**Kick-off: small bipedal humanoid research robot**

A university motion lab wants a small walking figure to study how a body gestures, steps and falls. It will fall on purpose, and students will mend it between sessions. We build two a year.

**What it must do**
- 20 driven joints. No hands and no payload.
- Stand under 0.95 m tall and weigh at most 18 kg, so that one person can set it back on its feet.
- Bend its knees at least 105°, lift each thigh level (90°) and turn each leg outward at least 75°.
- Hold a crouch with knees at 90° on both feet for minutes, and carry itself on either leg through a step from there.
- Run for one hour on its own 24 V battery.
- Fall from standing onto a padded floor, to any side. Any broken structural part must be replaceable without new tooling.
- Hang from an overhead line by two points, either of which can carry the whole robot.
- Stop by hand and by radio, following ISO 13850. No single fault may keep the drives live, and the computer must go on logging.

**What it must fit**
- The lab's computer: 102 x 102 x 32 mm, 9 to 36 V, M3 holes on a 90 mm square.
- The lab's radio stop receiver: 100 x 66 x 36 mm, M3 holes at 60 x 44 mm.
- Four motion-capture balls, 14 mm, on M4 studs.
- A dry indoor lab.

**Money and means**
- Aim for €30,000 a robot in parts and labour, and no more than €3,000 of tooling in all.
- Our shop turns, mills, welds, cuts and bends sheet, and prints in resin, filament and nylon powder (that chamber is 200 mm square and 300 mm high). Suppliers cast, forge, extrude, mould plastics and rubber, wind springs, cut gears, coat metal and assemble circuit boards.

The designer's answer:

## What a crouch and a step ask of the joints

I size at the limit of 18 kg, or 177 N. The thigh is 140 mm between axes and the shin 172 mm. With the knee at 90°, hip and ankle are 222 mm apart, and the knee stands 140 x 172 / 222 = 109 mm off the line between them.

| Axis | Need | Drive gives |
|---|---|---|
| Knee, both feet | 88 N x 0.109 m = 9.6 N m, for minutes | 12 N m continuous (estimate) |
| Knee, one foot | 177 x 0.109 = 19.3 N m | 34 N m peak |
| Hip roll, one foot | 177 x 0.092 = 16.3 N m | 34 N m peak |
| Ankle, weight at the toe | 177 x 0.109 = 19.3 N m at most | 34 N m peak |
| Shoulder, arm level | 0.8 kg x 9.81 x 0.15 m = 1.2 N m (estimate) | 1.3 continuous (estimate), 4.8 peak |

Hip yaw and hip pitch get the same drive as the rest of the leg, so the lab stocks one spare.

## Where the twenty joints go

Each leg gets five (yaw, roll, pitch, knee, ankle pitch), each arm four and the neck two.

| Choice | Taken | Rejected, and why |
|---|---|---|
| Leg drive | Bought 9.1:1 actuator, 600 g, directly on each axis | The 152:1 bus servo peaks at 4.8 N m, half of what the crouch holds. Motors in the trunk with belts lighten the leg, but need pulleys, tensioners and bearings designed for two robots a year |
| Ankle | Pitch only | Ankle roll puts 600 g more on each shin and takes two joints from arms or neck |
| Hip yaw axes | 162 mm apart, tops leaning in 20° | Upright, the two 92 mm cases span 254 mm. Leaning, they span 198 mm |
| Leg structure | Printed nylon with milled plates at the flanges | Milling whole thighs and shins from solid spends the cost aim on chips. Moulding them needs a tool for each hand, beyond the tooling limit |

## A hip with three crossing drives

The yaw actuators stand in the pelvis with their flanges down. An 8 mm milled hub sits on each flange, and the yaw bracket hangs from it on eight M4 screws and two dowels. The dowels are 48 mm apart, so 34 N m puts 34 / 0.048 = 708 N on each.

The roll actuator lies behind the hip. A milled roll plate and a 12 mm hip arm lead from its flange round to the outside of the thigh, where hip pitch and knee actuators lie with their backs inward.

A leg actuator's case slides into a printed ring. Eight screws draw it against the floor through headed steel sleeves, so the preload passes through steel and not through nylon that creeps. The sleeves also carry the torque: 34 / (8 x 0.040) = 106 N each.

## Stops that also find zero

A leg actuator reads only its rotor, so its reading repeats every 360 / 9.1 = 39.6°. Each leg joint therefore finds its zero on a hard stop a few degrees past its range. The knee blocks meet at 54 mm radius: 34 / 0.054 = 630 N over 4 x 24 mm, or 6.6 MPa. Thigh and shin blocks sit in dovetails 4 mm deep, which spare their screws, and a battered block can be changed alone.

## Arms that give way

Ten bus servos drive arms and neck. Shoulder roll, elbow and neck pitch are held on both sides, by horn and idler. Shoulder pitch, arm twist and neck yaw hang on the horn alone, which saves width but loads the servo's own bearings in a fall. That load must be set against the maker's limit before release; above it, the axis needs an outer bearing. At the arm's tip, 217 mm from the elbow, the elbow yields at 4.8 / 0.217 = 22 N. The blade's tip is a separate piece, since it meets the floor first.

## A trunk wider than the printer

The shell is about 224 mm wide and 255 mm tall, and the chamber takes only one length over 200 mm. The shell is therefore two halves, lapped, tongued, pegged and screwed. One peg locates them, and the screw beside it has a round hole. The other holes are slots, because two long prints never shrink alike. Both screws of the inertial unit stand on one half, so the joint cannot turn the sensor.

A 10 mm aluminium deck closes the top. It carries the neck servo and two M6 lifting eyes, and cools the brake resistor.

## Power, braking and the stop

Twelve 21700 cells give 21.6 V x 8.4 Ah = 181 Wh. At an estimated mean of 150 W that is 1.2 hours. The pack stands in a cage on the back. The cage's side windows let in the trunk's cooling air, but a fall could dent it there onto the cells. Four bars therefore cross the windows on each side, 6 mm high and 7 mm deep, with a section modulus of 6 x 7² / 6 = 49 mm³. Resting freely over 51 mm, a bar bears 4 x 45 x 49 / 51 = 173 N at its middle (45 MPa is an estimate), against the robot's 160 N at rest. As thin as the 4 mm wall, it would bear 56 N. A fall strikes harder than resting weight, so its blow has to be worked out and the bars deepened to suit. The slots between the bars leave 32 cm² for the air, 3.6 times the 9 cm² of the inlets behind the pack.

Two banks of MOSFETs in series feed all drives, and either bank cuts them. Each has its own relay and its own contact in both the stop button and the radio receiver. The computer is fed ahead of the banks. Restarting needs a fresh press of a reset button.

In a landing the legs generate. What the battery cannot take goes to a 0.47 ohm resistor: 26.5² / 0.47 = 1.5 kW for about a tenth of a second.

## Wires across moving hips

Each hip axis and each knee has an open loop tied at both ends. The leg unplugs at a coupler on the roll actuator's cap. Each servo has its own supply pair, and only the bus runs from servo to servo. Among the boards' smallest plugs, each lead that carries a supply has a type of its own. The computer's is a three-pole XH, which the neck's four-pole EH plug does not enter. The brake resistor has an XT60 like the legs, but with pins and sockets changed over, so that neither fits the other's place. Marking like plugs would not be enough: in the computer's socket the neck would stay live through a stop, and in a leg's socket the resistor would take 25.2² / 0.47 = 1.35 kW from a full battery until the fuse blows.

## How each family is made

| Pieces | Material | Process, and what it asks |
|---|---|---|
| Torso shell, shoulder blocks, cage, clamp, tray, chest cover, head | PA12 | Powder printed; brass inserts for threads; chest cover turned 45° to fit the chamber |
| Pelvis, yaw brackets, thighs, shins, shoulder forks | PA12 | Powder printed, then sleeve holes reamed in a jig |
| Stops, caps, cable covers, forearms and tips | PA12 | Powder printed; the hollow forearm needs holes to let powder out |
| Deck, hubs, roll plates, hip arms, knee and ankle plates, shin fittings, keels | Aluminium 6061-T6 | Milled, mostly from two sides; rounded inner corners |
| Truss plates | Aluminium 6061-T6 | Laser cut |
| Elbow brackets, hinge forks | Aluminium 5052-H32 | Laser cut and bent; this temper bends without cracking |
| Soles | Urethane foam | Moulded round the keel; one mould serves both feet |
| Power and bus boards | FR4 | Bought in, assembled |

Actuators, servos, battery, computer, receiver, buttons, plugs and fasteners are bought.

## Building and mending it

1. Join the shell halves, and fit boards, fan and buttons.
2. Add the pelvis with its yaw actuators, then shoulders, deck and back pack.
3. Build each leg on the bench and hang it, then fit neck and head, then the arms in the same way as the legs.
4. Plug in the harness while the boards lie open, and sweep each joint by hand.
5. Fit the computer tray and the chest cover.
6. Hang the robot, test each stop channel and zero the joints.

A leg comes off by its hip flange screws, the coupler, the tie on the cap and the tie saddle on the hip arm, which covers one of those screws. The battery lifts out upward with the head nodded forward.

## Check against the brief

- **20 joints, no payload:** met.
- **Height under 0.95 m:** met; 445 mm above the hips and 389 mm below make 834 mm.
- **18 kg:** met at 16.2 kg.
- **Knee 105°, thigh 90°, outward turn 75°:** met by ranges of 120°, 100° and 90°. The controller must keep limb from limb where ranges cross.
- **Crouch for minutes:** to be tested; 9.6 N m against an estimated 12.
- **Step on one leg:** to be tested; it needs 19.3 of the drives' 34 N m. Knee and hip roll exceed their continuous rating, so a one-leg crouch cannot be held for long.
- **One hour:** to be tested; 1.2 hours at the estimated draw.
- **Falls:** to be tested. The receiver stands unguarded on the back, where a backward fall lands on it; if it breaks, its relays should drop out and stop the drives. The cage needs a guard round it, which isn't in the model yet. A hard fall on the pack may dent the cage even with its windows barred, and a crushed cell can catch fire. The first falls are therefore made limp, with a dummy of the pack's size and 1.03 kg in the cage; the real pack falls only once the dummy comes out unmarked.
- **Repair without tooling:** met; structural parts are printed, milled or cut, and the sole's mould is kept.
- **Either lifting point carries all:** to be tested; the robot's 16.2 kg (160 N) on one eye puts about 68 N on the worst deck screw, if the deck stays rigid. The harder pull of a catch is still to be worked out for eyes, screws and inserts.
- **Stop:** two channels meet the single-fault aim on paper, since the neck cannot be plugged in ahead of them, and the computer stays powered; ISO 13850 is to be tested. No drive has a brake, so a stopped robot sinks unless it hangs, and even then a raised leg or arm drops. While anyone is within its reach, it must be on an overhead line short enough to catch its trunk before it strikes or pinches them, and each eye in turn must first catch the limp robot, with nobody near, from all the slack that this line allows; hands must stay clear of its limbs until it is stopped and they hang still.
- **Computer, receiver, four markers:** met; the first two are drawn at the brief's sizes, on M3 holes at 90 x 90 mm and 60 x 44 mm, and the 14 mm balls on M4 studs. The battery's 18 to 25.2 V lies within the computer's 9 to 36 V.
- **Dry lab:** met; the drives are unsealed.
- **Cost and tooling:** not costed, so neither is shown. Parts and labour must be priced against €30,000 a robot, and the sole mould and reaming jig against €3,000 in all, before anything is ordered.

The 32 mm foot cannot tilt sideways. Its edges are rounded, and sideways balance is left to the hips. That this carries a step on one leg isn't shown: the step has to be simulated first, and if it fails, the sole must be widened or the ankle given roll.

Nobody works beside the robot under power until the line has caught it limp on each eye.

design.py (build123d, millimetres) builds the pieces and their assembly, and ends with product, the parts list, where each made piece names the folder of its shop programs. Its other words: bodies: what moves as one, the first standing still; joins: how the copies of a body hold; joints: a tree, each at 0 in the pose drawn; flexible: thin and springy; cables: drawn only; order: each copy with the way it comes from, and how far; show: about six seconds of the product at work; yearly: how many are made in a year; spec: the ratings, loads, sizes and flows of such a product; drives: what moves each axis; tools: tool points with their payload; balances: it walks, flies, swims or balances. Part 1 of 4:

FILE: design.py
"""A small research biped, 0.84 m tall, with 20 driven joints: bought actuators in printed and milled links."""

import math
from collections import defaultdict
from functools import cache

from build123d import *


# Every link has its own frame. With the robot upright, x points to its left, y to its back and z up.
# Left-hand pieces are drawn; the right-hand ones are the same pieces or their mirror images.

# ---------------------------------------------------------------- skeleton
HIP_X, HIP_CANT = 81, 20  # the hip yaw axes lean in at the top
ROLL_OUT, ROLL_UP = 13, 3  # the hip roll axis passes outside the yaw axis
PITCH_AT, PITCH_SKEW = (-4.5, -39.5, -6), 15  # the pitch axis, seen from the roll axis; it turns the knee outward
THIGH, SHIN, ANKLE_HEIGHT = 140, 172, 78
SHOULDER, SHOULDER_CANT, SHOULDER_DROP = (140, -15, 323), 30, 18  # the pitch axis rises outward, and the roll axis passes under it here
UPPER_ARM = 167
NECK_Y = -26

POSE = {"hip yaw": (37, 17.5), "hip roll": (7, -33), "hip pitch": (41.5, 51.5), "knee": (72.5, 73), "ankle": (36, 58),
        "shoulder pitch": (20, -48.5), "shoulder roll": (42.5, 89), "arm twist": (-125, -13), "elbow": (77, 74),
        "neck pitch": (5,), "neck yaw": (26.5,)}
TORSO_TURN, TORSO_HEIGHT = (-34.6, -39.1, -25.8), 117.9
# The ranges are the controller's, and are estimates; it also keeps limb from limb where their ranges cross
RANGE = {"hip yaw": (-60, 90), "hip roll": (-35, 60), "hip pitch": (-40, 100), "knee": (0, 120), "ankle": (-60, 60),
         "shoulder pitch": (-150, 180), "shoulder roll": (0, 130), "arm twist": (-135, 90), "elbow": (-35, 100),
         "neck pitch": (-30, 40), "neck yaw": (-70, 70)}
OVERRUN = 5  # the stop faces lie this far past the ends of a range

# ---------------------------------------------------------------- fasteners and fits
CLEAR = {2.5: 2.9, 3: 3.4, 4: 4.5}  # clearance holes
HEAD = {2.5: (4.5, 2.5), 3: (5.5, 3), 4: (7, 4)}  # ISO 4762 heads
SINK = {2.5: 5, 3: 6.2, 4: 7.5}  # counterbores
PITCH = {2.5: 0.45, 3: 0.5, 4: 0.7, 6: 1, 12: 0.75, 16: 1}  # the last two are the buttons' fine threads
INSERT = {3: 5, 4: 8}  # lengths of the heat-set inserts; their holes are d + 1
PRINT_PLAY, LEAD_IN, FLANGE_LEAD_IN, PLUG_GRIP = 0.3, 0.6, 0.4, 0.03
DOWEL_GRIP = 0.012  # an m6 dowel is tight in its reamed hole
FORK_PLAY = 0.2  # a fork or channel is this much wider than what it slides over; its screws draw the cheeks in
SLEEVE, SLEEVE_FLANGE = {2.5: (4, 4), 3: (5, 5)}, {2.5: (5.5, 0.6), 3: (7.5, 1)}  # compression limiters, across and long
SLEEVE_BORE, SLEEVE_GRIP = {2.5: 2.8, 3: 3.4}, 0.06  # their knurls are this tight in holes that are drilled and reamed in a jig
# Every screw and stud in a metal thread goes in with medium thread locker; the four nuts have nylon inserts.

# ---------------------------------------------------------------- leg actuator (z = 0 on its flange, plugs toward +x)
UNIT_D, UNIT_LENGTH, UNIT_FRONT = 92, 44, 8
UNIT_BOSS_D, UNIT_FLANGE_D, UNIT_PILOT_D, UNIT_PIN_D, UNIT_PIN_HEIGHT = 64, 50, 14, 4, 3
UNIT_PLAY = 0.04  # pilot and pins are this much under their reamed holes
SEAT_PLAY, BOSS_PLAY = 0.5, 1  # a case floats this much in its printed seat, and so finds its screws
UNIT_CASE_R, UNIT_FLANGE_R, UNIT_PIN_R = 40, 14, 20  # hole circles
UNIT_BACK_R, UNIT_PLUG_X, UNIT_PLUG_END = 43, 21, 35
SEAT_GRIP, RUN_GAP = 3.8, 1  # metal under the heads of the flange screws; gap between a link and the plate that turns on it
PLATE, HUB_R = 8, 28  # milled plates on the flanges

# ---------------------------------------------------------------- servo (z along its shaft, x toward its long end)
SERVO_W, SERVO_D, SERVO_TOP, SERVO_TAIL = 33.5, 44, 13.75, 44.75
HORN_D, HORN_FACE, HORN_T, HORN_R, HORN_BOSS_D = 26, 24.5, 4.5, 11, 8
SERVO_ROWS, SERVO_PAIR, SERVO_THREAD = (7, 39), 8, 5.5
SOCKET_X, SOCKET_Y, SERVO_SEAM, SERVO_LABEL = 33, 6, 14, (4, 14)
FORK_HALF, CHANNEL_W = HORN_FACE + FORK_PLAY / 2, SERVO_W + FORK_PLAY
SERVO_SOCKETS, PLUG, PLUG_DEPTH, PLUG_HEIGHT = [(SOCKET_X, -SOCKET_Y), (SOCKET_X, SOCKET_Y)], (4.5, 10), 5, 3

# ---------------------------------------------------------------- legs
UNIT_X = 23  # flange faces, outward of the leg's middle
RING_R, LINK_OUTER, LINK_INNER = 50, UNIT_X - RUN_GAP, -11
HIP_CLOCK, KNEE_CLOCK, ANKLE_CLOCK = 10, 19, 56.5  # the plugs point this far forward of the link's line
YAW_FACE, ROLL_FACE = 66, 22  # yaw flange above, and roll flange behind the hip's centre
YAW_DISC_R, ROLL_RING_WIDTH = 48, 25
YAW_LUGS, YAW_LUG_REACH, YAW_LUG_W, SPARE_SPOTS = (225, 35), 59, 10, [(19, 54), (30, 53), (34, 41)]
YAW_POST_R, YAW_POST_TOP, LUG_ROOT = (51, 60), 75, 3.3  # both lugs end their travel on one post of the pelvis
YAW_HUB_SCREWS, YAW_HUB_PINS = [(-32.5, 6), (-24, 6), (24, 6), (32.5, 6), (-24, 33), (-14, 34), (-4, 34), (30, 30)], [(-24, 19), (24, 19)]
YAW_SHELF, YAW_SHELF_ROOM, HUB_PIN = [(-4, 53), (2, 46), (24, 42)], 37, (5, 16)
HUB_PIN_HOLE = (5.03, 12)  # a sliding fit, reamed in the bracket after printing: diameter and depth
ROLL_STOP_R, ROLL_STOP_ANGLES, ROLL_STOP_T, ROLL_STOP_KEY = 44, (217, 233), 7, (10, 5, 5)
ROLL_KEY_AT = (ROLL_STOP_R - 1.5, 0)
ROLL_HUB_R, HUB_TOOTH, TOOTH_ROOT = 37, (48, 121, 135), 3.3
ROLL_HEEL_SPAN = 16  # degrees; the tooth ends its outward travel on this heel of the yaw bracket
HIP_LUG, HIP_LUG_HEIGHT = [(-5, -16), (-31, -16), (-31, 18), (-23, 28), (-5, 28)], 18
HIP_ARM_T, HIP_ARM_END, HIP_ARM_HALF, HIP_ARM_GRIP = 12, 45.5, 22, 6
HIP_ARM_ANCHOR, HIP_LOOP_TURN = (-19.5, 0), 60  # the harness is tied here, and leaves this far forward of straight down
HIP_ARM_HOLES = [(9 - HIP_ARM_END, y) for y in (-16.5, -5.5, 5.5, 16.5)]
THIGH_NOSE, THIGH_FINGER, FINGER_END = [(-45, 20), (-57, -5, 10), (-43, -22), (-30, 0)], (-52, -3), 25  # the finger passes under the yaw hub
THIGH_OUTLINE = [(0, 0), (-44, -22), (-52, -48), (-52, -60), (-RING_R, -100), (-RING_R, -THIGH), (0, -THIGH), (28, -99), (19, -91), (19, -40)]
THIGH_SWELL, THIGH_SWELL_X = [(-52, -48), (-52, -60), (-RING_R, -100), (-22, -90), (19, -88), (19, -64), (4, -62), (-30, -48)], 33
THIGH_HIP_INNER, THIGH_BEVEL = -17, 4
THIGH_WAY, THIGH_RELIEF, THIGH_NOOK = (-10, -73), 16, (23, -92.5)
SHIN_BACK = 11
SHIN_OUTLINE = [(0, -10), (-46, -22), (-52, -22), (-52, -102), (-44, -148), (0, -SHIN), (24, -129), (14, -118), (SHIN_BACK, -106), (SHIN_BACK, -30)]
SHIN_CHEEK = [(-12, -56), (-52, -30), (-52, -22), (-45, 6, 8), (-27, 28, 5), (-10, 14)]  # reaches up beside the knee
SHIN_SWELL_END, SHIN_GROOVE = -112, [(12, -45), (7, -45), (3, -64), (3, -76), (12, -94)]
FITTING_R, FITTING_LEAN, FITTING_SIZE, FITTING_DEPTH, FITTING_FLOOR, FITTING_WALL = 80, 17, (49, 37), 8, 3, 2.2
FITTING_HOLES = [(FITTING_R + x, y) for x in (-16, 0, 17) for y in (-11.5, 11.5)]
COVER_LIFT, COVER_T, EAR_GRIP, COVER_HOLES = 2, 2, 4, [(y, z) for y in (-18, -1) for z in (-55, -85)]
CAP_PROFILE = [(46.5, 0), (46.5, 4), (44, 6.5), (38, 8.8), (28, 10), (0, 10)]
CAP_SLOT_R, CAP_WAY = 31, 6
FOOT_X, KEEL_T, SOLE_W, SOLE_EDGE = 5, 14, 32, 6.8
FOOT_HOLE_R, FOOT_LEAN, FOOT_HOLE_STEP, KEEL_ARC_R, FOOT_RIB_R = 57, 14, 30, 52, 61.5
FOOT_RIB, FOOT_RIB_HALF = UNIT_X - FOOT_X - KEEL_T / 2, FOOT_HOLE_STEP + 7
KNEE_WINDOW, ANKLE_WINDOW, WINDOW_R = (28, 55, 11), (28, 44, 15), 5
KEEL_ANCHORS = [(-84, -62), (-66, -62), (-48, -63)]
FOOT_DOWEL, DOWEL_IN_KEEL, DOWEL_IN_PLATE, FOOT_LEAD_IN = (6, 4.3, 8), 3.5, 6, 0.3  # hollow dowels round the two outer screws: outside, bore, length
FOOT_DOWEL_SEAT = 6.03  # the dowels are tight in the keel and slide into the ankle plate
KEEL_OUTLINE = [(-41, -32), (-71, -48), (-74, -56, 6.5), (-94, -57, 3), (-94, -70, 3), (-60, -69), (26, -69, 3), (29, -57, 3), (24, -46)]
KEEL_POCKETS = [[(-46, -42.5), (-66, -50.5), (-20, -58.5)], [(-6, -56), (-6, -61), (8, -60.5), (7, -55.5)]]
KEEL_POCKET_DEPTH, KEEL_POCKET_R, KEEL_ANCHOR_D = 4, 1.7, 5
SOLE_DIP = ((-84, -51.2), (26, 20))  # the mould is filled here, and leaves a shallow dip round the keel's nose
SOLE_OUTLINE = [(-109, -50, 13.5), (-109, -ANKLE_HEIGHT, 13.5), (-70, -ANKLE_HEIGHT, 150), (-25, -76.5, 150), (12, -ANKLE_HEIGHT, 150), (42, -ANKLE_HEIGHT, 15),
                (42, -54, 8), (30, -54, 8), (19, -63, 20), (-18, -62.5, 80), (-68, -50, 60)]
STOP_KEY, STOP_GRIP = (11, 14, 4), 2.5  # a dovetail across the block: neck, foot, depth
ANKLE_HEEL, TOE_HEEL = [(12, -1), (22, -1), (22, 4.6), (14.5, 1.8)], (20, -12)
HIP_STOP_Z, REAR_STOP_Z, FOLD_ANGLE, FOLD_FACE = -80, -72, 36, (56, 62)  # the folded knee lands on a face at this angle to the thigh, between these radii

# ---------------------------------------------------------------- torso
WALL, COVER_WALL, FRAME_T, FRAME_W = 4, 3, 8, 13
WAIST_Z, LEDGE_Z, TOP_Z, NOTCH_X = 134, 275, 320, 64
PANEL_HALF, PANEL_Y, TAPER, CHEST_LEAN = 54, -91, 0.18, 0.07  # at the waist; growth for each mm of height
FLANK, FRONT_R, BACK_Y, BACK_R = 33, 20, 42, 25
BELLY_R, BELLY_Z, BELLY_SLOPE = 125, 121, 0.92
BROW = ((-81, 289), (-62, TOP_Z))
SEAM_Y, SEAM_LEAN, SEAM_BEVEL = -72, 0.1, 0.6
PANEL_BORDER, PANEL_RISE = 4, 0.8
COVER_TURN = 45  # turned so, the cover fits the printer in one piece
SHELL_STEP = (5.5, 105)  # behind cover and cage the joint between the halves steps aside, past the middle screws
LAP_X, LAP_T, LAP_SCREW_X = (-3.5, 17.5), 8, 12.5  # the right half reaches inside the left one, which is screwed down on these laps
BACK_LAP, BACK_LAP_SCREWS, LAP_TONGUE = (142, 312), (149, 184, 219, 254), (2, 3)  # the tongue's thickness and depth
FRONT_LAPS, FRONT_LAP_W, FRONT_LAP_GRIP, LAP_PEG_D = (-14, 178), 9, 4.5, 4  # behind the cover's seat, at these heights on it
LAP_SLIP = 1  # the lower peg sets the halves' height; the upper peg's hole, the groove and the far screws' holes are this much longer
RIM_R, RIM_TOP, RIM_FLOOR, RIM_SCREW_R, WAIST_BLEND, CROTCH_BLEND = 57, 89, 11, 51.5, 50, 15
TAIL_OUTLINE, TAIL_HALF = [(26, 50), (32, 33), (52, 33), (52, 50), (39, 62), (26, 62)], 12
COVER_SCREWS = {12: [(83.5, 19), (89.5, 50), (93, 69), (99, 100), (34.5, 180), (0, 180)], 16: [(39.5, -12), (0, -18)], 20: [(89.5, 131), (54, 164.5)], 25: [(54, 131)]}
COVER_PEGS, COVER_PEG_D, COVER_THREAD = [(86.5, 34.5), (96, 84.5)], 3, 5
COVER_PLAY = 0.8  # no two large prints shrink alike, so the cover has this much room at its screws and pegs and between the shoulder blocks
HORN_TO_ROLL, KEEL_WALL = 30.5, 3
BLOCK_FRONT, BLOCK_SCREWS, BLOCK_GRIP, BLOCK_RECESS = -57, [(-40, 286), (-40, 308)], 7, (27, 10)
MARKER_D, MARKER_POST, CHEST_MARKER, CHEST_SPARE, BACK_MARKER = 14, 9.5, (78.5, 302), (90.5, 288), (94, 233)
DECK_T, DECK_R, DECK_BEVEL, NECK_GRIP = 10, 8, 2, 4
DECK_OUTLINE = [(48, -52), (95, -23), (95, 9), (60, 37)]
DECK_SCREWS, DECK_BLOCK_SCREW, DECK_WAY, DECK_GRIP = [(50, -36), (57, 14)], (75, 6), (-36, 18), 5
DECK_ANCHOR, DECK_TIE_HOLES, DECK_TIE_D, DECK_TIE_ROOM = (-38, -12), [(-4.5, 0), (4.5, 0)], 4.5, 16
EYE_X, EYE_Y, EYE_D, EYE_WIRE, EYE_TURN, EYE_THREAD = 85, -11, 27, 4, 25, 9  # a light eye, smaller than DIN 580
NECK_Z = TOP_Z + DECK_T + SERVO_W / 2
CAGE_HALF, CAGE_BACK, CAGE_TOP = 62, 112, 272
CAGE_OUTLINE = [(BACK_Y, 137), (60, 116), (103, 135), (CAGE_BACK, 165), (CAGE_BACK, 245), (98, CAGE_TOP), (BACK_Y, CAGE_TOP)]
CAGE_SCREWS, CAGE_LUG = [(51, 146), (51, 257)], 5
CAGE_BARS, CAGE_BAR = (193, 207.5, 222, 236.5), (6, 7)  # where bars cross the side windows; each one's height and depth
# The pack's twelve 21700 cells lie across, two by six (70.2 x 43.4 x 130.2), with 13 beside their link strips for protection board and fuse, in walls of 1.5
BATTERY, BATTERY_R, BATTERY_PLAY, BATTERY_Y = (90, 50, 136), 4, 1, 71
CLAMP_X, CLAMP_T, CLAMP_GRIP = 52, 10, 5
BATTERY_PAD, PAD_ROOM = (70, 15, 5), 3.5  # the foam is squeezed by 30 %
RECEIVER, RECEIVER_Z, RECEIVER_HOLES, RECEIVER_LEAD = (100, 66, 36), 190, (60, 44), (-45, -20)
RECEIVER_SLOT = (10, 6)  # the plugs of its leads pass through the cage here: width, and length between centres

# ---------------------------------------------------------------- electronics, all
BOARD_T, BOARD_Y = 1.6, 28
POWER_BOARD, POWER_Z, POWER_HOLES = (130, 98), 178, [(x, y) for x in (-60, 60) for y in (-27, 44)] + [(0, 22), (0, -33)]
BUS_BOARD, BUS_Z, BUS_HOLES = (108, 48), 253, [(-49, -19), (-39, 19), (39, 19), (49, -19)]
# Each small lead that carries a supply has a series and a number of poles of its own; logic and supply are the two ends of one lead
KEYED = {"button": "Header XH5", "stop": "Header XH4", "computer": "Header XH3", "reset": "Header XH2",
         "fan": "Header PH2", "radio": "Header PH3", "logic": "Header PH5", "supply": "Header PH5", "inertial": "Header PH6"}
# The plugs on the boards: kind and place
POWER_HEADERS = {"battery plus": ("Battery header", (9, 41.5)), "battery minus": ("Battery header", (-9, 41.5)),
                 "right leg": ("Power header", (-54, -3)), "left leg": ("Power header", (54, -3)), "brake": ("Brake header", (40, -21)),
                 "right arm": ("Arm header", (-43.5, 44)), "left arm": ("Arm header", (43.5, 44)),
                 "neck": ("Lead header", (-45, 17)), "computer": (KEYED["computer"], (45, 17)),
                 **{name: (KEYED.get(name, "Bus header"), (x, -44)) for name, x in {"button": -42, "stop": -27, "radio": -15, "logic": -3, "sense": 9, "reset": 21}.items()}}
BUS_SPOTS = {"right hip": (-39, -18), "right leg": (-27, -18), "left leg": (27, -18), "left hip": (39, -18), "right arm": (-25, 18), "left arm": (25, 18), "neck": (-8, 18),
             "host": (9, -18), "supply": (-15, -18), "sense": (-3, -18), "inertial": (10, 18), "fan": (-18, 0.5)}
BUS_HEADERS = {name: (KEYED.get(name, "Bus header"), spot) for name, spot in BUS_SPOTS.items()}
HEADERS = {"Battery header": (10, 10, 20), "Power header": (15.5, 8.1, 24), "Brake header": (15.5, 8.1, 24), "Arm header": (22.5, 3.8, 9), "Lead header": (12.5, 3.8, 9), "Bus header": (10, 4.5, 8),
           "Header PH2": (6, 4.5, 8), "Header PH3": (8, 4.5, 8), "Header PH5": (12, 4.5, 8), "Header PH6": (14, 4.5, 8),
           "Header XH2": (7.4, 5.75, 9.8), "Header XH3": (9.9, 5.75, 9.8), "Header XH4": (12.4, 5.75, 9.8), "Header XH5": (14.9, 5.75, 9.8)}
XT30_PITCH, XT60_PINS, EH_PITCH, XH_PITCH, TERMINAL_PINS = 5, (7.2, 4.5), 2.5, 2.5, (4.435, 1.85)
COUPLER, COUPLER_X = (22, 16, 6), 20
IMU, IMU_Z, IMU_HOLES = (36, 22, 12), 292, [(-14, 0), (14, 0)]
TRAY_Y, TRAY_T, TRAY_HALF, TRAY_SPAN, TRAY_GRIP = -20, 3, 78.5, (140, 252), 4.5
MOUNT, MOUNT_PLATE, MOUNT_STUD, MOUNT_THREAD = (15, 15), 1.5, 10, 4
BOARD_ROOM = 1  # between the power board's edge and the rubber mounts, past which it is drawn out
TRAY_MOUNTS = [(POWER_BOARD[0] / 2 + BOARD_ROOM + MOUNT[0] / 2, z) for z in (172, 238)]
COMPUTER, COMPUTER_Z, COMPUTER_HOLES, COMPUTER_LIFT = (102, 102, 32), 194, (90, 90), 3
FAN_AT, FAN_SIZE, FAN_T, FAN_HOLES, FAN_BORE, FAN_HUB, FAN_STRUT = (-37, 292.5), 30, 10, (24, 24), 27.6, 16, 1.8
FAN_SLOTS = [(0, 27), (5.3, 24), (10.6, 16)]  # too narrow for a finger
INLET_AT, INLET_FLANGE, INLET_BODY, INLET_HOLES = (28, 295), (41, 18, 4), (28, 15, 14), [(-17, 0), (17, 0)]
MAIN_PLUG, MAIN_PITCH = (25, 12, 12, 16), 12  # length, width, depth in its socket, height above it
ESTOP_AT, ESTOP_WALL, ESTOP_PAD, ESTOP_ROOM, RESET_AT, BUTTON_PLAY = (-80, 205), 3, (30, 30), (23, 23), (48, 300), 0.3
ESTOP_D, ESTOP_BARREL, ESTOP_COLLAR, ESTOP_COLLAR_H, ESTOP_NUT, ESTOP_NUT_H = 16, 9.5, 20, 5, 20, 4
ESTOP_HEAD, ESTOP_HEAD_H, ESTOP_RISE, ESTOP_TRAVEL, ESTOP_DEEP = 30, 14, 27, 4, 28
ESTOP_BLOCK, ESTOP_TAB = (8.8, 17.8), (2.8, 0.5, 6)
RESET_BARREL, RESET_THREAD_L, RESET_DEPTH, RESET_HEAD, RESET_HEAD_H, RESET_NUT = 12, 12, 18, 14, 1.5, 14
RESET_BUTTON, RESET_RAISE, RESET_TRAVEL, RESET_TAB, RESET_TABS = 9, 0.3, 1.5, (0.5, 2.2, 5), [(-2.5, 0), (2.5, 0)]
BUTTON_PANEL = 2  # the panel thickness for which the buttons' nuts are drawn
BRAKE, BRAKE_Y, BRAKE_FOOT, BRAKE_LUG, BRAKE_HOLES = (49, 14, 15), -3, 2.5, 34, [(19.85, 10.7), (-19.85, -10.7)]  # the HS50 housing
GROMMET_D, GROMMET_BORE, GROMMET_WEB, GROMMET_FLANGE, GROMMET_ROOM = 18, 14, 1.5, (23, 2), 24  # an XT30 plug passes beside the wires
BUNDLE_R, TIE_BRIDGE, TIE_WIDTH, TIE_BAND, TIE_HEAD = 2.75, 3, 6.6, (2.5, 1), (5, 3.6, 4.7)
TIE_POST, TIE_REACH, TIE_TAB = (6, 9), 9, 2.5  # a tie's saddle, high and long; a screwed one's reach from its screw, and its tab
SPLICE_LENGTH, SPLICE_D, SPLICE_SHELF = 14, 5.6, 17
LEG_WAY, ARM_WAY, STOP_WAY = (0, 35), (74, 256), (-46, 208)

# ---------------------------------------------------------------- arms and head
SHEET, TRUSS_T = 1.9, 3.04
FORK_REACH, FORK_W, FORK_TIP_W, FORK_WINDOW, FORK_HOLES = 34, 28, 21, (12, 5, 20), [(x, y) for x in (-16, 16) for y in (-6, 6)]
SHOULDER_CHEEK, SHOULDER_BASE, PRINT_GRIP = 5.5, 6, 2.5
CHEEK_OUTLINE = [(-HORN_TO_ROLL, 3.5), (-24.5, 3.5), (-6, -16.5, 4), (4.4, 12, 2), (-3, 18.5), (-12.5, 26), (-24.5, 32.5), (-HORN_TO_ROLL, 32.5)]
CHEEK_ANGLE, CHEEK_FACET, CHEEK_WEB, SERVO_SWING_R = 160, 14, (-12, 17.6), 22.5
TWIST_Z = -93  # middle of the twist servo, under the shoulder
TRUSS_OUTLINE = [(-14, -2), (-14, -43), (0, -107), (45, -107), (45, -83), (14, -40), (14, -2)]
TRUSS_WINDOWS = [[(-7, -12), (4, -12), (-7, -31)], [(8, -16), (8, -34), (-2.5, -34)], [(-7, -47), (12, -47), (0, -77)], [(16.5, -52), (34, -78), (5.5, -78)], [(13, -87), (33, -87), (33, -100), (13, -100)]]
BRACKET_W, BRACKET_LEG, HORN_PILOT_D = 34, 47, 8.3
ELBOW_STOP_T, ELBOW_STOP_HALF, ELBOW_STOP_SPAN, ELBOW_ANCHOR = 4, 27, (-4, 44), (22, 0)
BLADE_START, BLADE_ANGLE, BLADE_TWIST = (-52, -115.5), 44, 27
BLADE_W, BLADE_T, BLADE_JOINT, BLADE_LENGTH, BLADE_EDGE = 40, 16, 44, 93, 2.5
FOREARM_KNEE = -55  # the sections below run from the outer back corner over the front
FOREARM_SECTIONS = ([(26.4, 14), (26.4, -11), (-7, -14), (-26.4, -14), (-26.4, 14)], [(22, 8), (21, -8), (10, -20), (-11, -24), (-20, 8)], [(20, 8), (20, -6), (18, -8), (-20, -8), (-20, 8)])
FOREARM_ROOM = ([(18, 2), (18, -12), (-5, -16), (-16, -16), (-16, 2)], [(17, 4), (16, -6), (8, -16), (-8, -19), (-14, 4)])
FOREARM_VENT, TONGUE, BLADE_SCREWS = (14, -47), (28, 34, 5), [(x, y) for x in (21.5, 37) for y in (-12.5, 12.5)]
HEAD_Z, HEAD_HALF, HEAD_FRONT, HEAD_BACK = (20, 98), (78, 59), (-42, -38), (84, 78)  # at the rim and at the crown
HEAD_WALL, HEAD_CORNER, VISOR, VISOR_Z = 3, 12, (86, 26), 66
HEAD_SCREW, HEAD_PAD_X, HEAD_FRAME_T, HEAD_RIB_FRONT = (-15, 50), 65, 4, -34

OUT, CUT = Mode.ADD, Mode.SUBTRACT
XY, YZ = Plane.XY, Plane.YZ
XZ = Plane.XZ  # its z points forward
STANDING = (Align.CENTER, Align.CENTER, Align.MIN)


def sin(degrees):
    return math.sin(math.radians(degrees))


def cos(degrees):
    return math.cos(math.radians(degrees))


def circle_of(count, radius, start=0.0):
    return [(radius * cos(start + 360 * k / count), radius * sin(start + 360 * k / count)) for k in range(count)]


def corners_of(width, height):
    return [(x * width / 2, y * height / 2) for x in (-1, 1) for y in (-1, 1)]


def paired(spots):
    """The spots and their mirror images across x = 0."""
    return [*spots, *((-x, y) for x, y in reversed(spots) if x)]


def within(plane, origin=(0, 0, 0), x=(1, 0, 0), z=(0, 0, 1)):
    """A plane that is given in the coordinates of another."""
    return Plane(plane.location * Plane(origin, x, z).location)


def turned_over(plane, z=0.0):
    return within(plane, (0, 0, z), z=(0, 0, -1))


def opposite(plane):
    """The same place on the other side of x = 0."""
    return Plane(*((-v.X, v.Y, v.Z) for v in (plane.origin, plane.x_dir, plane.z_dir)))


# ---------------------------------------------------------------- hole patterns and seats, in the frames of the left-hand links
CASE_HOLES, BACK_HOLES = circle_of(8, UNIT_CASE_R, 22.5), circle_of(8, UNIT_BACK_R, 22.5)
FLANGE_HOLES, FLANGE_PINS = circle_of(6, UNIT_FLANGE_R, 30), circle_of(3, UNIT_PIN_R)
HORN_HOLES = circle_of(8, HORN_R, 22.5)
HORN_HALF, HORN_FOUR = [p for p in HORN_HOLES if p[0] > 0], [HORN_HOLES[k] for k in (0, 3, 4, 7)]
SERVO_CORNERS = [(x, y) for x in (-10, 42) for y in (-13.5, 13.5)]
SERVO_SIDE_HOLES = [(x, y) for x in SERVO_ROWS for y in (-SERVO_PAIR, SERVO_PAIR)]
SERVO_END_HOLES = [(x, y) for x in (-10, 10) for y in (-SERVO_PAIR, SERVO_PAIR)]
FOOT_HOLES = [(FOOT_HOLE_R * cos(a), FOOT_HOLE_R * sin(a)) for a in (-FOOT_HOLE_STEP, 0, FOOT_HOLE_STEP)]
RIM_HOLES = [(RIM_SCREW_R * cos(a), RIM_SCREW_R * sin(a)) for a in (-85, -28, 28, 85)]
FOOT_DOWELS = FOOT_HOLES[::2]

HIP = Plane((HIP_X, 0, 0), (cos(HIP_CANT), 0, sin(HIP_CANT)), (-sin(HIP_CANT), 0, cos(HIP_CANT)))
YAW_FLANGE = Plane((0, 0, YAW_FACE), (0, -1, 0), (0, 0, -1))
YAW_UNIT = Plane(HIP.location * YAW_FLANGE.location)
ROLL_UNIT = Plane((ROLL_OUT, ROLL_FACE, ROLL_UP), (0, 0, -1), (0, -1, 0))
ROLL_FLANGE = Plane((0, ROLL_FACE, 0), (-1, 0, 0), (0, -1, 0))
ROLL_RING = Plane((ROLL_OUT, ROLL_FACE + RUN_GAP, ROLL_UP), (1, 0, 0), (0, -1, 0))
ROLL_STOP = within(ROLL_RING, x=(cos(sum(ROLL_STOP_ANGLES) / 2), sin(sum(ROLL_STOP_ANGLES) / 2), 0))
PITCH_FLANGE = within(Plane(PITCH_AT, (cos(PITCH_SKEW), sin(PITCH_SKEW), 0)), (UNIT_X, 0, 0), (0, -1, 0), (1, 0, 0))
ARM_SEAT = Plane(ROLL_FLANGE.location.inverse() * PITCH_FLANGE.location)  # the pitch flange, seen from the roll plate
HIP_UNIT = Plane((UNIT_X, 0, 0), (0, -sin(HIP_CLOCK), -cos(HIP_CLOCK)), (1, 0, 0))
KNEE_UNIT = Plane((UNIT_X, 0, -THIGH), (0, -sin(KNEE_CLOCK), cos(KNEE_CLOCK)), (1, 0, 0))
KNEE_FLANGE = Plane((UNIT_X, 0, 0), (0, -sin(FITTING_LEAN), -cos(FITTING_LEAN)), (1, 0, 0))
FITTING = turned_over(KNEE_FLANGE, LINK_INNER + FITTING_DEPTH - UNIT_X)
ANKLE_UNIT = Plane((UNIT_X, 0, -SHIN), (0, -sin(ANKLE_CLOCK), cos(ANKLE_CLOCK)), (1, 0, 0))
ANKLE_FLANGE = Plane((UNIT_X, 0, 0), (0, -sin(FOOT_LEAN), -cos(FOOT_LEAN)), (1, 0, 0))
ANKLE_TANGENT = FOOT_RIB_HALF + math.degrees(math.acos(HUB_R / FOOT_RIB_R))  # where the ankle plate's straight edges leave its hub
# Cable ties: z runs along the wires, x points away from the piece that holds them
TAIL_TIE = Plane((TAIL_HALF - 2.5 - BUNDLE_R, 39.5, 44), (-1, 0, 0), (0, sin(15), -cos(15)))
CAP_TIE = Plane((ROLL_OUT + CAP_SLOT_R, ROLL_FACE + UNIT_LENGTH + CAP_PROFILE[-1][1] + BUNDLE_R - 0.1, ROLL_UP), (0, 1, 0), (1, 0, 0))
THIGH_TIE = Plane((-15.1, 13, -82), (-cos(9), 0, -sin(9)), (0, 1, 0))
SHIN_SADDLE = Plane((LINK_INNER, -15, -116.5), (0, -cos(40), sin(40)), (-1, 0, 0))
SHIN_TIE = within(SHIN_SADDLE, (TIE_REACH, 0, TIE_POST[0] + BUNDLE_R), (0, 0, 1), (0, -1, 0))
HIP_SADDLE = within(PITCH_FLANGE, (*HIP_ARM_ANCHOR, HIP_ARM_T), (cos(HIP_LOOP_TURN), -sin(HIP_LOOP_TURN), 0))
HIP_TIE = within(HIP_SADDLE, (TIE_REACH, 0, TIE_POST[0] + BUNDLE_R), (0, 0, 1), (0, 1, 0))
PITCH_TIE = Plane((THIGH_SWELL_X + TIE_POST[0] + BUNDLE_R, -19, -58), (cos(20), 0, -sin(20)), (-sin(20), 0.45, -cos(20)))
ARM_TIE = Plane((CAGE_HALF + TIE_POST[0] + BUNDLE_R, 56, ARM_WAY[1] + 1), (1, 0, 0), (0, cos(15), sin(15)))
LOOP_TIE = Plane((ROLL_OUT - CAP_SLOT_R, CAP_TIE.origin.Y, ROLL_UP), (0, 1, 0), (1, 0, 0))
COUPLER_SEAT = Plane((COUPLER_X, ROLL_FACE + UNIT_LENGTH + CAP_PROFILE[-1][1], ROLL_UP), (1, 0, 0), (0, 1, 0))
# Splices of the legs' supply: x runs along the wires, away from the battery
YAW_SPLICE = within(HIP, (-37, -4, YAW_FACE + UNIT_LENGTH), (0, 1, 0))
ROLL_SPLICE = Plane((-4, COUPLER_SEAT.origin.Y, -18), (0, 0, -1), (0, 1, 0))
THIGH_SPLICE = Plane((6, THIGH_WAY[0], THIGH_WAY[1] - 3), (-1, 0, 0), (0, 0, 1))
DECK_TIE = Plane((*DECK_ANCHOR, TOP_Z + DECK_T + BUNDLE_R), (0, 0, 1), (0, -1, 0))
HEAD_TIE = Plane((0, SERVO_TAIL + 2 + TIE_BRIDGE + BUNDLE_R, 70), (0, 1, 0), (0, 0, 1))
TRUSS_TIES = [Plane((way * (SERVO_W / 2 + TRUSS_T + 2.6), 23.7, -58), (way, 0, 0), (0, way * sin(35), -way * cos(35))) for way in (1, -1)]
THIGH_STOPS = [("Thigh stop", Plane((9, -RING_R, -111), (0, 0, -1), (0, -1, 0))), ("Hip stop", Plane((20, THIGH_RELIEF, HIP_STOP_Z), (0, 0, -1), (0, 1, 0)))]
SHIN_STOPS = [("Knee stop", Plane((10, -52, -41), (0, 0, 1), (0, -1, 0))), ("Rear stop", Plane((16, SHIN_BACK, REAR_STOP_Z), (0, 0, 1), (0, 1, 0))),
              ("Ankle stop", Plane((8, -48, -125), (0, 8, -46), (0, -46, -8)))]
STOP_WIDTH = {"Thigh stop": 24, "Hip stop": 20, "Knee stop": 26, "Rear stop": 20, "Ankle stop": 18}
SEAM = Plane((0, SEAM_Y, WAIST_Z), (1, 0, 0), (0, -1, SEAM_LEAN))
PANEL = Plane((0, PANEL_Y, WAIST_Z), (1, 0, 0), (0, -1, CHEST_LEAN))
ARM = Plane(SHOULDER, (0, 1, 0), (cos(SHOULDER_CANT), 0, sin(SHOULDER_CANT)))
SHOULDER_SERVO = ARM.offset(-HORN_TO_ROLL - HORN_FACE)
FORK = Plane((0, 0, -SHOULDER_DROP), (1, 0, 0), (0, 0, 1))
CHEEK = Plane((0, 0, 0), (cos(CHEEK_ANGLE), 0, sin(CHEEK_ANGLE)), (0, -1, 0))  # its x points to the middle of the cheek's four screws
FORK_BASE = Plane((-HORN_TO_ROLL, 0, SHOULDER_DROP), (0, 1, 0), (1, 0, 0))
FORK_SEATS = [(FORK_BASE, HORN_HOLES), *((face.offset(FORK_HALF), HORN_HALF) for face in (CHEEK, turned_over(CHEEK)))]
ROLL_SERVO = Plane((0, 0, 0), (0, 0, -1), (0, -1, 0))
TWIST_SERVO = Plane((0, 0, TWIST_Z), (0, 1, 0), (0, 0, -1))
ELBOW_SERVO = Plane((0, 0, 0), (0, 0, 1), (1, 0, 0))
BLADE = Plane(Plane((0, *BLADE_START), (0, -sin(BLADE_ANGLE), -cos(BLADE_ANGLE)), (0, cos(BLADE_ANGLE), -sin(BLADE_ANGLE))).location * Rot(BLADE_TWIST, 0, 0))
NECK_SERVO = Plane((0, NECK_Y, NECK_Z), (0, 1, 0), (1, 0, 0))
NECK_HORN = Plane((0, 0, 0), (0, 0, 1), (1, 0, 0))
HEAD_SERVO = Plane((0, 0, FORK_REACH + HORN_FACE), (0, 1, 0), (0, 0, -1))
HEAD_FRAME_Z = FORK_REACH + HORN_FACE + SERVO_D / 2
BACK = Plane((0, BACK_Y, 0), (1, 0, 0), (0, -1, 0))  # like XZ, its z points forward
POWER = Plane((0, BOARD_Y, POWER_Z), (1, 0, 0), (0, -1, 0))
BUS = Plane((0, BOARD_Y, BUS_Z), (1, 0, 0), (0, -1, 0))
INERTIAL = Plane((0, BOARD_Y, IMU_Z), (1, 0, 0), (0, -1, 0))
TRAY = Plane((0, TRAY_Y, 0), (1, 0, 0), (0, -1, 0))
COMPUTER_BASE = within(TRAY, (0, COMPUTER_Z, TRAY_T + COMPUTER_LIFT))
COMPUTER_SOCKETS = {"supply": Plane((COMPUTER[0] / 2, 10, 7), (0, 0, 1), (1, 0, 0)), "host": Plane((8, COMPUTER[1] / 2, 7), (0, 0, 1), (0, 1, 0))}
FAN = within(BACK, (*FAN_AT, WALL), (-1, 0, 0))
INLET = within(BACK, (*INLET_AT, WALL), (0, 1, 0), (0, 0, -1))
ESTOP, RESET = (within(BACK, (*spot, 0), z=(0, 0, -1)) for spot in (ESTOP_AT, RESET_AT))
BRAKE_SEAT = Plane((0, BRAKE_Y, TOP_Z), (1, 0, 0), (0, 0, -1))  # under the deck, which takes its heat
RADIO = Plane((0, CAGE_BACK, RECEIVER_Z), (1, 0, 0), (0, 1, 0))


def servo_side(servo, way):
    """The side face of a servo toward its +y or -y."""
    return within(servo, (0, way * SERVO_W / 2, 0), z=(0, way, 0))


def servo_end(servo):
    return within(servo, (-SERVO_TOP, 0, 0), (0, 1, 0), (-1, 0, 0))


ELBOW_BACK = servo_side(ELBOW_SERVO, -1).offset(FORK_PLAY / 2 + SHEET)
ELBOW_TIE = within(ELBOW_BACK, (*ELBOW_ANCHOR, ELBOW_STOP_T + 1 + BUNDLE_R), (0, 0, 1), (0, -1, 0))


# ---------------------------------------------------------------- features; each works on the part that is being built
def outline(corners, radius=0.0):
    """A sketch through corners (x, y) or (x, y, radius)."""
    with BuildSketch() as sketch:
        points = [c[:2] for c in corners]
        area = sum(a[0] * b[1] - b[0] * a[1] for a, b in zip(points, points[1:] + points[:1]))
        Polygon(*(points if area > 0 else points[::-1]), align=None)
        for corner in corners:
            if r := (corner[2] if len(corner) > 2 else radius):
                fillet(sketch.vertices().sort_by_distance((*corner[:2], 0))[0], r)
    return sketch.sketch


def round_of(d):
    with BuildSketch() as sketch:
        Circle(d / 2)
    return sketch.sketch


def raised(plane, sketch, z0, z1, mode=OUT):
    extrude(plane.offset(min(z0, z1)) * sketch, abs(z1 - z0), dir=plane.z_dir, mode=mode)


def prism(plane, corners, z0, z1, radius=0.0, mode=OUT):
    raised(plane, outline(corners, radius), z0, z1, mode)


def block(plane, xs, ys, zs, radius=0.0, mode=OUT):
    prism(plane, [(xs[0], ys[0]), (xs[1], ys[0]), (xs[1], ys[1]), (xs[0], ys[1])], *zs, radius, mode)


def pads(plane, spots, size, z0, z1, radius=0.0, mode=OUT):
    for x, y in spots:
        block(plane, (x - size[0] / 2, x + size[0] / 2), (y - size[1] / 2, y + size[1] / 2), (z0, z1), radius, mode)


def bosses(plane, spots, d, z0, z1, mode=OUT):
    with Locations(*(plane.location * Pos(x, y, min(z0, z1)) for x, y in spots)):
        Cylinder(d / 2, abs(z1 - z0), align=STANDING, mode=mode)


def holes(plane, spots, d, z0, z1):
    bosses(plane, spots, d, z0, z1, CUT)


def slots(plane, spots, d, longer, z0, z1):
    """Holes that are drawn out along the plane's y."""
    with BuildSketch() as sketch:
        with Locations(*spots):
            SlotCenterToCenter(longer, d, rotation=90)
    raised(plane, sketch.sketch, z0, z1, CUT)


def lead_in(plane, spots, d, z, way=1, size=LEAD_IN):
    """Chamfers the mouths of holes that open at z toward way."""
    mouth = plane.offset(z) if way > 0 else turned_over(plane, z)
    with Locations(*(mouth.location * Pos(x, way * y, -size) for x, y in spots)):
        Cone(d / 2, d / 2 + size, size, align=STANDING, mode=CUT)


def screw_holes(plane, spots, d, bottom, seat, top):
    holes(plane, spots, CLEAR[d], bottom, seat)
    holes(plane, spots, SINK[d], seat, top)


def insert_holes(plane, spots, d, z=0.0):
    holes(plane, spots, d + 1, z - INSERT[d] - 1.5, z)


def sockets(plane, spots=((0, 0),)):
    pads(plane, spots, PLUG, -PLUG_DEPTH, 0, mode=CUT)


def sleeve_holes(plane, spots, d, top):
    """z = 0 lies on the metal that the screws draw the sleeves against."""
    shoulder = SLEEVE[d][1] - SLEEVE_FLANGE[d][1]
    holes(plane, spots, SLEEVE[d][0], 0, shoulder)
    holes(plane, spots, SLEEVE_FLANGE[d][0] + PRINT_PLAY, shoulder, top)

def unit_seat(plane, mouth):
    """The bore that takes a leg actuator from behind, and the floor that its case is drawn against.
    The screws clamp metal sleeves on the case, and these carry its torque into the floor as eight dowels."""
    holes(plane, [(0, 0)], UNIT_D + SEAT_PLAY, -UNIT_LENGTH - 2, -UNIT_FRONT)
    lead_in(plane, [(0, 0)], UNIT_D + SEAT_PLAY, mouth, -1)
    holes(plane, [(0, 0)], UNIT_BOSS_D + BOSS_PLAY, -UNIT_FRONT, 0)
    sleeve_holes(plane.offset(-UNIT_FRONT), CASE_HOLES, 3, UNIT_FRONT + PLATE)


def flange_holes(thickness=PLATE, plane=XY):
    """What a plate needs to sit on a leg actuator's flange: pilot, three pins and six screws."""
    holes(plane, [(0, 0)], UNIT_PILOT_D, 0, thickness)
    holes(plane, FLANGE_PINS, UNIT_PIN_D, 0, thickness)
    screw_holes(plane, FLANGE_HOLES, 4, 0, SEAT_GRIP, thickness)
    lead_in(plane, [(0, 0)], UNIT_PILOT_D, 0, -1, FLANGE_LEAD_IN)
    lead_in(plane, FLANGE_PINS, UNIT_PIN_D, 0, -1, FLANGE_LEAD_IN)


def grommet_seat(plane, spots, z, behind):
    """A wall whose outer face lies at z is thinned from behind to the grommet's groove."""
    holes(plane, spots, GROMMET_D, z - GROMMET_WEB, z + 1)
    holes(plane, spots, GROMMET_ROOM, behind, z - GROMMET_WEB)


def tie_tunnel(plane):
    raised(plane, tie_loop(1), -TIE_BAND[0] / 2 - 0.5, TIE_BAND[0] / 2 + 0.5, CUT)


def tie_post(plane, root=2.0):
    """A saddle that the wires are tied down on."""
    high, long = TIE_POST
    block(plane, (-BUNDLE_R - high - root, -BUNDLE_R), (-TIE_WIDTH / 2, TIE_WIDTH / 2), (-long / 2, long / 2))
    tie_tunnel(plane)


def dovetail(play=0.0):
    neck, foot, depth = STOP_KEY
    return paired([(neck / 2 + play, 0), (foot / 2 + play, -depth)])


def stop_seats(stops):
    """Dovetail grooves, open toward the outside of the leg."""
    for name, plane in stops:
        across = within(plane, z=(0, -1, 0))
        way = math.copysign(1, across.z_dir.X)
        prism(across, dovetail(PRINT_PLAY / 3), -way * (STOP_WIDTH[name] + PRINT_PLAY) / 2, way * 30, mode=CUT)
        insert_holes(plane, [(0, 0)], 3, -STOP_KEY[2])


def mirrored(piece, about=YZ):
    with BuildPart() as part:
        add(piece)
        mirror(about=about, mode=Mode.REPLACE)
    return part.part


def in_chamber(piece, turn):
    """The piece turned about z, as it stands in the powder printer's chamber."""
    with BuildPart() as part:
        add(piece)
        for angle in (0, turn / 2):
            mirror(about=XZ.rotated((0, 0, angle)), mode=Mode.REPLACE)
    return part.part


# ================================================================ bought parts
@cache
def make_screw(d, length, button=False):
    """ISO 4762, or ISO 7380 with a button head."""
    across, high = (1.9 * d, 0.55 * d) if button else HEAD[d]
    tip = 0.12 * d
    rim = [(across / 2, 0.15 * high), (0.38 * across, 0.65 * high), (0.22 * across, high)] if button else [(across / 2, 0.9 * high), (across / 2 - 0.1 * high, high)]
    with BuildPart() as part:
        revolve(XZ * outline([(0, -length), (d / 2 - tip, -length), (d / 2, tip - length), (d / 2, 0), (across / 2, 0), *rim, (0, high)]))
        prism(XY, circle_of(6, (0.36 if button else 0.46) * d), 0.45 * high, high, mode=CUT)
    return part.part


@cache
def make_insert(d):
    with BuildPart() as part:
        bosses(XY, [(0, 0)], d + 1, -INSERT[d], 0)
        holes(XY, [(0, 0)], d, -INSERT[d], 0)
    return part.part


def make_sleeve(d):
    (across, length), (head, high) = SLEEVE[d], SLEEVE_FLANGE[d]
    with BuildPart() as part:
        bosses(XY, [(0, 0)], across + SLEEVE_GRIP, 0, length)
        chamfer(part.edges().group_by(Axis.Z)[0], 0.15)
        bosses(XY, [(0, 0)], head, length - high, length)
        holes(XY, [(0, 0)], SLEEVE_BORE[d], 0, length)
    return part.part


def make_dowel(d, length, bore=0.0):
    with BuildPart() as part:
        bosses(XY, [(0, 0)], d + DOWEL_GRIP, 0, length)
        chamfer(part.edges().filter_by(GeomType.CIRCLE), 0.3)
        if bore:
            holes(XY, [(0, 0)], bore, 0, length)
    return part.part


def make_lock_nut():
    """ISO 10511 M3."""
    with BuildPart() as part:
        prism(XY, circle_of(6, 5.5 / 2 / cos(30)), 0, 2.4)
        bosses(XY, [(0, 0)], 5.2, 2.4, 4)
        holes(XY, [(0, 0)], 3, 0, 4)
    return part.part


def make_actuator_case():
    """Quasi-direct drive: outer-rotor motor, 9.1:1 planetary stage, crossed-roller bearing, encoder and driver in one case."""
    back = turned_over(XY, -UNIT_LENGTH)
    with BuildPart() as part:
        bosses(XY, [(0, 0)], UNIT_D, -UNIT_LENGTH, -UNIT_FRONT)
        chamfer(part.edges().filter_by(GeomType.CIRCLE), 0.8)
        bosses(XY, [(0, 0)], UNIT_BOSS_D, -UNIT_FRONT, -2)
        holes(XY, [(0, 0)], UNIT_FLANGE_D + 0.1, -12, 0)
        holes(XY, CASE_HOLES, 3, -UNIT_FRONT - 9, -UNIT_FRONT)
        holes(back, BACK_HOLES, 2.5, -13, 0)
        holes(back, BACK_HOLES, 4.8, -HEAD[2.5][1], 0)
        pads(back, [(UNIT_PLUG_X, -11), (UNIT_PLUG_X, 11)], (7, 8), -3, 0, mode=CUT)
        pads(back, [(-UNIT_PLUG_X, 0)], (7, 15), -3, 0, mode=CUT)
        block(back, (UNIT_PLUG_X - 4, UNIT_PLUG_X + 2), (-5, 5), (0, 5))  # XT30 power socket
        bosses(within(back, (UNIT_PLUG_X + 2, 0, 2.7), (0, 1, 0), (1, 0, 0)), [(-2.5, 0), (2.5, 0)], 2, 0, 6)
        pads(back, [(0, 27)], (11, 10), 0, 0.8, 2)
        bosses(back, [(2, -27)], 2.5, 0, 0.5)  # status lamp
        holes(back, [(x, y) for x in (-15, 15) for y in (-20.5, 20.5)], 2.5, -1, 0)
    return part.part


def make_actuator_output():
    with BuildPart() as part:
        bosses(XY, [(0, 0)], UNIT_FLANGE_D, -12, 0)
        bosses(XY, [(0, 0)], UNIT_PILOT_D - UNIT_PLAY, 0, 2)
        bosses(XY, FLANGE_PINS, UNIT_PIN_D - UNIT_PLAY, 0, UNIT_PIN_HEIGHT)
        chamfer([e for e in part.edges().filter_by(GeomType.CIRCLE) if e.center().Z > 1], 0.4)
        holes(XY, FLANGE_HOLES, 4, -9, 0)
    return part.part


def make_power_plug():
    """XT30 plug; it goes on along -z."""
    with BuildPart() as part:
        prism(XY, [(-2.6, -5.1), (2.6, -5.1), (2.6, 3.6), (1.3, 5.1), (-1.3, 5.1), (-2.6, 3.6)], 0, UNIT_PLUG_END - UNIT_PLUG_X - 2)
        holes(XY, [(0, -2.5), (0, 2.5)], 2 - PLUG_GRIP, 0, 6)
    return part.part


def make_keyed_plug(length, width, depth, height):
    """A crimp housing that stands height above its socket's mouth."""
    with BuildPart() as part:
        pads(XY, [(0, 0)], (length + PLUG_GRIP, width + PLUG_GRIP), -depth, height)
        block(XY, (-length / 2, 1 - length / 2), (-width / 5, width / 5), (height - 1.5, height), mode=CUT)
    return part.part


def make_servo_case():
    """Coreless motor, 152:1 steel spur gears, absolute encoder and driver in an aluminium case."""
    half, back = SERVO_D / 2, turned_over(XY, -SERVO_D / 2)
    with BuildSketch() as seam, Locations(((SERVO_TAIL - SERVO_TOP) / 2, 0)):
        Rectangle(SERVO_TOP + SERVO_TAIL, SERVO_W)
        RectangleRounded(SERVO_TOP + SERVO_TAIL - 0.6, SERVO_W - 0.6, 1.2, mode=CUT)
    with BuildPart() as part:
        block(XY, (-SERVO_TOP, SERVO_TAIL), (-SERVO_W / 2, SERVO_W / 2), (-half, half), 1.5)
        for z in (-SERVO_SEAM, SERVO_SEAM):  # where front, middle and back case meet
            raised(XY, seam.sketch, z - 0.2, z + 0.2, CUT)
        pads(XY, [(SOCKET_X, 0)], SERVO_LABEL, half - 0.4, half, 0.5, CUT)
        for face in (XY.offset(half), back):
            holes(face, [(0, 0)], HORN_D + 0.1, HORN_FACE - HORN_T - half, 0)
            holes(face, [(0, 0)], 10.05, -8, 0)
        holes(XY.offset(half), SERVO_CORNERS, 4.8, -2, 0)
        holes(XY.offset(half), SERVO_CORNERS, 2.5, -11, 0)
        holes(back, SERVO_CORNERS, 2.5, -SERVO_THREAD, 0)
        for way in (-1, 1):
            holes(servo_side(XY, way), SERVO_SIDE_HOLES, 2.5, -SERVO_THREAD, 0)
        holes(servo_end(XY), SERVO_END_HOLES, 2.5, -SERVO_THREAD, 0)
        sockets(back, SERVO_SOCKETS)
    return part.part


def make_servo_horn():
    """The horn on the servo's shaft; the idler opposite has the same face."""
    with BuildPart() as part:
        bosses(XY, [(0, 0)], HORN_D, HORN_FACE - HORN_T, HORN_FACE)
        chamfer(part.edges().group_by(Axis.Z)[-1], 0.4)
        bosses(XY, [(0, 0)], 10, SERVO_D / 2 - 8, HORN_FACE)
        bosses(XY, [(0, 0)], HORN_BOSS_D, HORN_FACE, HORN_FACE + 2)
        chamfer(part.edges().group_by(Axis.Z)[-1], 0.4)
        holes(XY, HORN_HOLES, 2.5, HORN_FACE - HORN_T, HORN_FACE)
        prism(XY, circle_of(6, 1.5), HORN_FACE, HORN_FACE + 2, mode=CUT)
    return part.part


def make_lifting_eye():
    with BuildPart() as part:
        with Locations(XZ.location * Pos(0, EYE_D / 2 + 3)):
            Torus((EYE_D - EYE_WIRE) / 2, EYE_WIRE / 2)
        bosses(XY, [(0, 0)], 13, 0, 5.5)
        bosses(XY, [(0, 0)], 6, -EYE_THREAD, 0)
    return part.part


def make_marker_ball():
    with BuildPart() as part:
        Sphere(MARKER_D / 2)
        block(XY, (-9, 9), (-9, 9), (-9, -6), mode=CUT)
        holes(XY, [(0, 0)], 4, -6, 1)
    return part.part


def make_marker_post():
    with BuildPart() as part:
        prism(XY, circle_of(6, 4), 0, MARKER_POST)
        bosses(XY, [(0, 0)], 4, -6, MARKER_POST + 5)
    return part.part


def make_battery():
    with BuildPart() as part:
        pads(XY, [(0, 0)], BATTERY[:2], -BATTERY[2], 0, BATTERY_R)
        chamfer(part.edges().group_by(Axis.Z)[0], 1)
    return part.part


def make_receiver():
    """Radio stop receiver, with an aerial socket at each end."""
    with BuildPart() as part:
        pads(XY, [(0, 0)], RECEIVER[:2], 0, RECEIVER[2], 7)
        fillet(part.edges().group_by(Axis.Z)[-1], 4)
        bosses(YZ, [(-8, 10)], 7, -RECEIVER[0] / 2 - 9, RECEIVER[0] / 2 + 9)
        prism(within(YZ, (-8, 10, 0)), circle_of(6, 5.5), -RECEIVER[0] / 2 - 2.5, RECEIVER[0] / 2 + 2.5)
        for way in (-1, 1):  # recesses for its labels
            pads(YZ, [(-2, 24)], (36, 12), way * (RECEIVER[0] / 2 - 0.5), way * RECEIVER[0] / 2, 1, CUT)
        bosses(YZ, [(22, 21)], 6, -RECEIVER[0] / 2 - 1.5, 0)
        holes(XY, corners_of(*RECEIVER_HOLES), 3, 0, 7)
    return part.part


def make_computer():
    """A 4 x 4 inch computer board on its base, under its finned cooler and fan."""
    length, width, height = COMPUTER
    with BuildPart() as part:
        pads(XY, [(0, 0)], (length, width), 0, 14, 3)
        pads(XY, [(0, 5)], (length - 16, width - 24), 14, height, 2)
        holes(XY, [(-16, 5)], 46, height - 10, height)
        bosses(XY, [(-16, 5)], 20, height - 10, height - 1)
        pads(XY, [(x, 5) for x in range(13, 41, 4)], (2, width), 17, height, mode=CUT)
        holes(XY, corners_of(*COMPUTER_HOLES), 3, 0, 7)
        for face in COMPUTER_SOCKETS.values():
            sockets(face)
    return part.part


def make_inertial_unit():
    with BuildPart() as part:
        pads(XY, [(0, 0)], IMU[:2], 0, 3, 2)
        pads(XY, [(0, 0)], (20, IMU[1]), 3, IMU[2], 1)
        holes(XY, IMU_HOLES, CLEAR[3], 0, 3)
        sockets(XY.offset(IMU[2]))
    return part.part


def make_mount_foot():
    with BuildPart() as part:
        bosses(XY, [(0, 0)], MOUNT[0] - 0.6, 0, MOUNT_PLATE)
        bosses(XY, [(0, 0)], 4, -MOUNT_STUD, 0)
    return part.part


def make_mount_rubber():
    with BuildPart() as part:
        bosses(XY, [(0, 0)], MOUNT[0], MOUNT_PLATE, MOUNT[1] - MOUNT_PLATE)
        holes(XY, [(0, 0)], 6.25, MOUNT[1] - MOUNT_THREAD - 1, MOUNT[1])
    return part.part


def make_mount_cap():
    with BuildPart() as part:
        bosses(XY, [(0, 0)], MOUNT[0] - 0.6, MOUNT[1] - MOUNT_PLATE, MOUNT[1])
        bosses(XY, [(0, 0)], 6.25, MOUNT[1] - MOUNT_THREAD - 1, MOUNT[1])
        holes(XY, [(0, 0)], 4, MOUNT[1] - MOUNT_THREAD, MOUNT[1])
    return part.part


def make_fan_frame():
    """z = 0 is the outlet; the leads leave toward -y."""
    with BuildPart() as part:
        pads(XY, [(0, 0)], (FAN_SIZE, FAN_SIZE), 0, FAN_T, 2.5)
        holes(XY, [(0, 0)], FAN_BORE, 0, FAN_T)
        bosses(XY, [(0, 0)], FAN_HUB, 0, FAN_STRUT)
        for turn in (-90, 30, 150):
            block(within(XY, x=(cos(turn), sin(turn), 0)), (0, FAN_BORE / 2 + 0.5), (-1.7, 1.7), (0, FAN_STRUT))
        holes(XY, corners_of(*FAN_HOLES), 3.2, 0, FAN_T)
        block(XY, (-1.05, 1.05), (-FAN_SIZE, 1 - FAN_HUB / 2), (0, 1.1), mode=CUT)
    return part.part


def make_fan_rotor():
    with BuildPart() as part:
        bosses(XY, [(0, 0)], FAN_HUB, FAN_STRUT + 0.4, FAN_T - 0.5)
        for x, y in circle_of(7, 1):
            prism(Plane((0, 0, 5.85), (-y, x, 0), (x, y, 0)), [(-3.5, -3), (-2.7, -3), (3.5, 3), (2.7, 3)], 6.5, 12.8)
    return part.part


def make_battery_socket():
    """Panel socket with captive nuts; z = 0 lies on the inside of the wall."""
    with BuildPart() as part:
        pads(XY, [(0, 0)], INLET_FLANGE[:2], -INLET_FLANGE[2], 0, 3)
        pads(XY, [(0, 0)], INLET_BODY[:2], -INLET_BODY[2], WALL, 1)
        pads(XY, [(0, 0)], MAIN_PLUG[:2], WALL - MAIN_PLUG[2], WALL, mode=CUT)
        holes(XY, INLET_HOLES, 3, -INLET_FLANGE[2], 0)
    return part.part


def make_battery_pad():
    with BuildPart() as part:
        pads(XY, [(0, 0)], BATTERY_PAD[:2], -BATTERY_PAD[2], 0)
    return part.part


def make_grommet():
    across, high = GROMMET_FLANGE
    with BuildPart() as part:
        bosses(XY, [(0, 0)], across, 0, high)
        bosses(XY, [(0, 0)], across, -GROMMET_WEB - high, -GROMMET_WEB)
        fillet(part.edges().filter_by(GeomType.CIRCLE), 0.4 * high)
        bosses(XY, [(0, 0)], GROMMET_D, -GROMMET_WEB, 0)
        holes(XY, [(0, 0)], GROMMET_BORE, -GROMMET_WEB - high, high)
    return part.part


def tie_loop(play=0.0):
    """The band of a cable tie, round the wires and a bridge in the link; with play, the tunnel that it is threaded through."""
    inside, band = (2 * BUNDLE_R + TIE_BRIDGE, TIE_WIDTH), TIE_BAND[1] + play
    with BuildSketch() as sketch:
        with Locations((-TIE_BRIDGE / 2, 0)):
            RectangleRounded(*(side + 2 * band for side in inside), 1 + band)
            RectangleRounded(*inside, 1, mode=CUT)
    return sketch.sketch
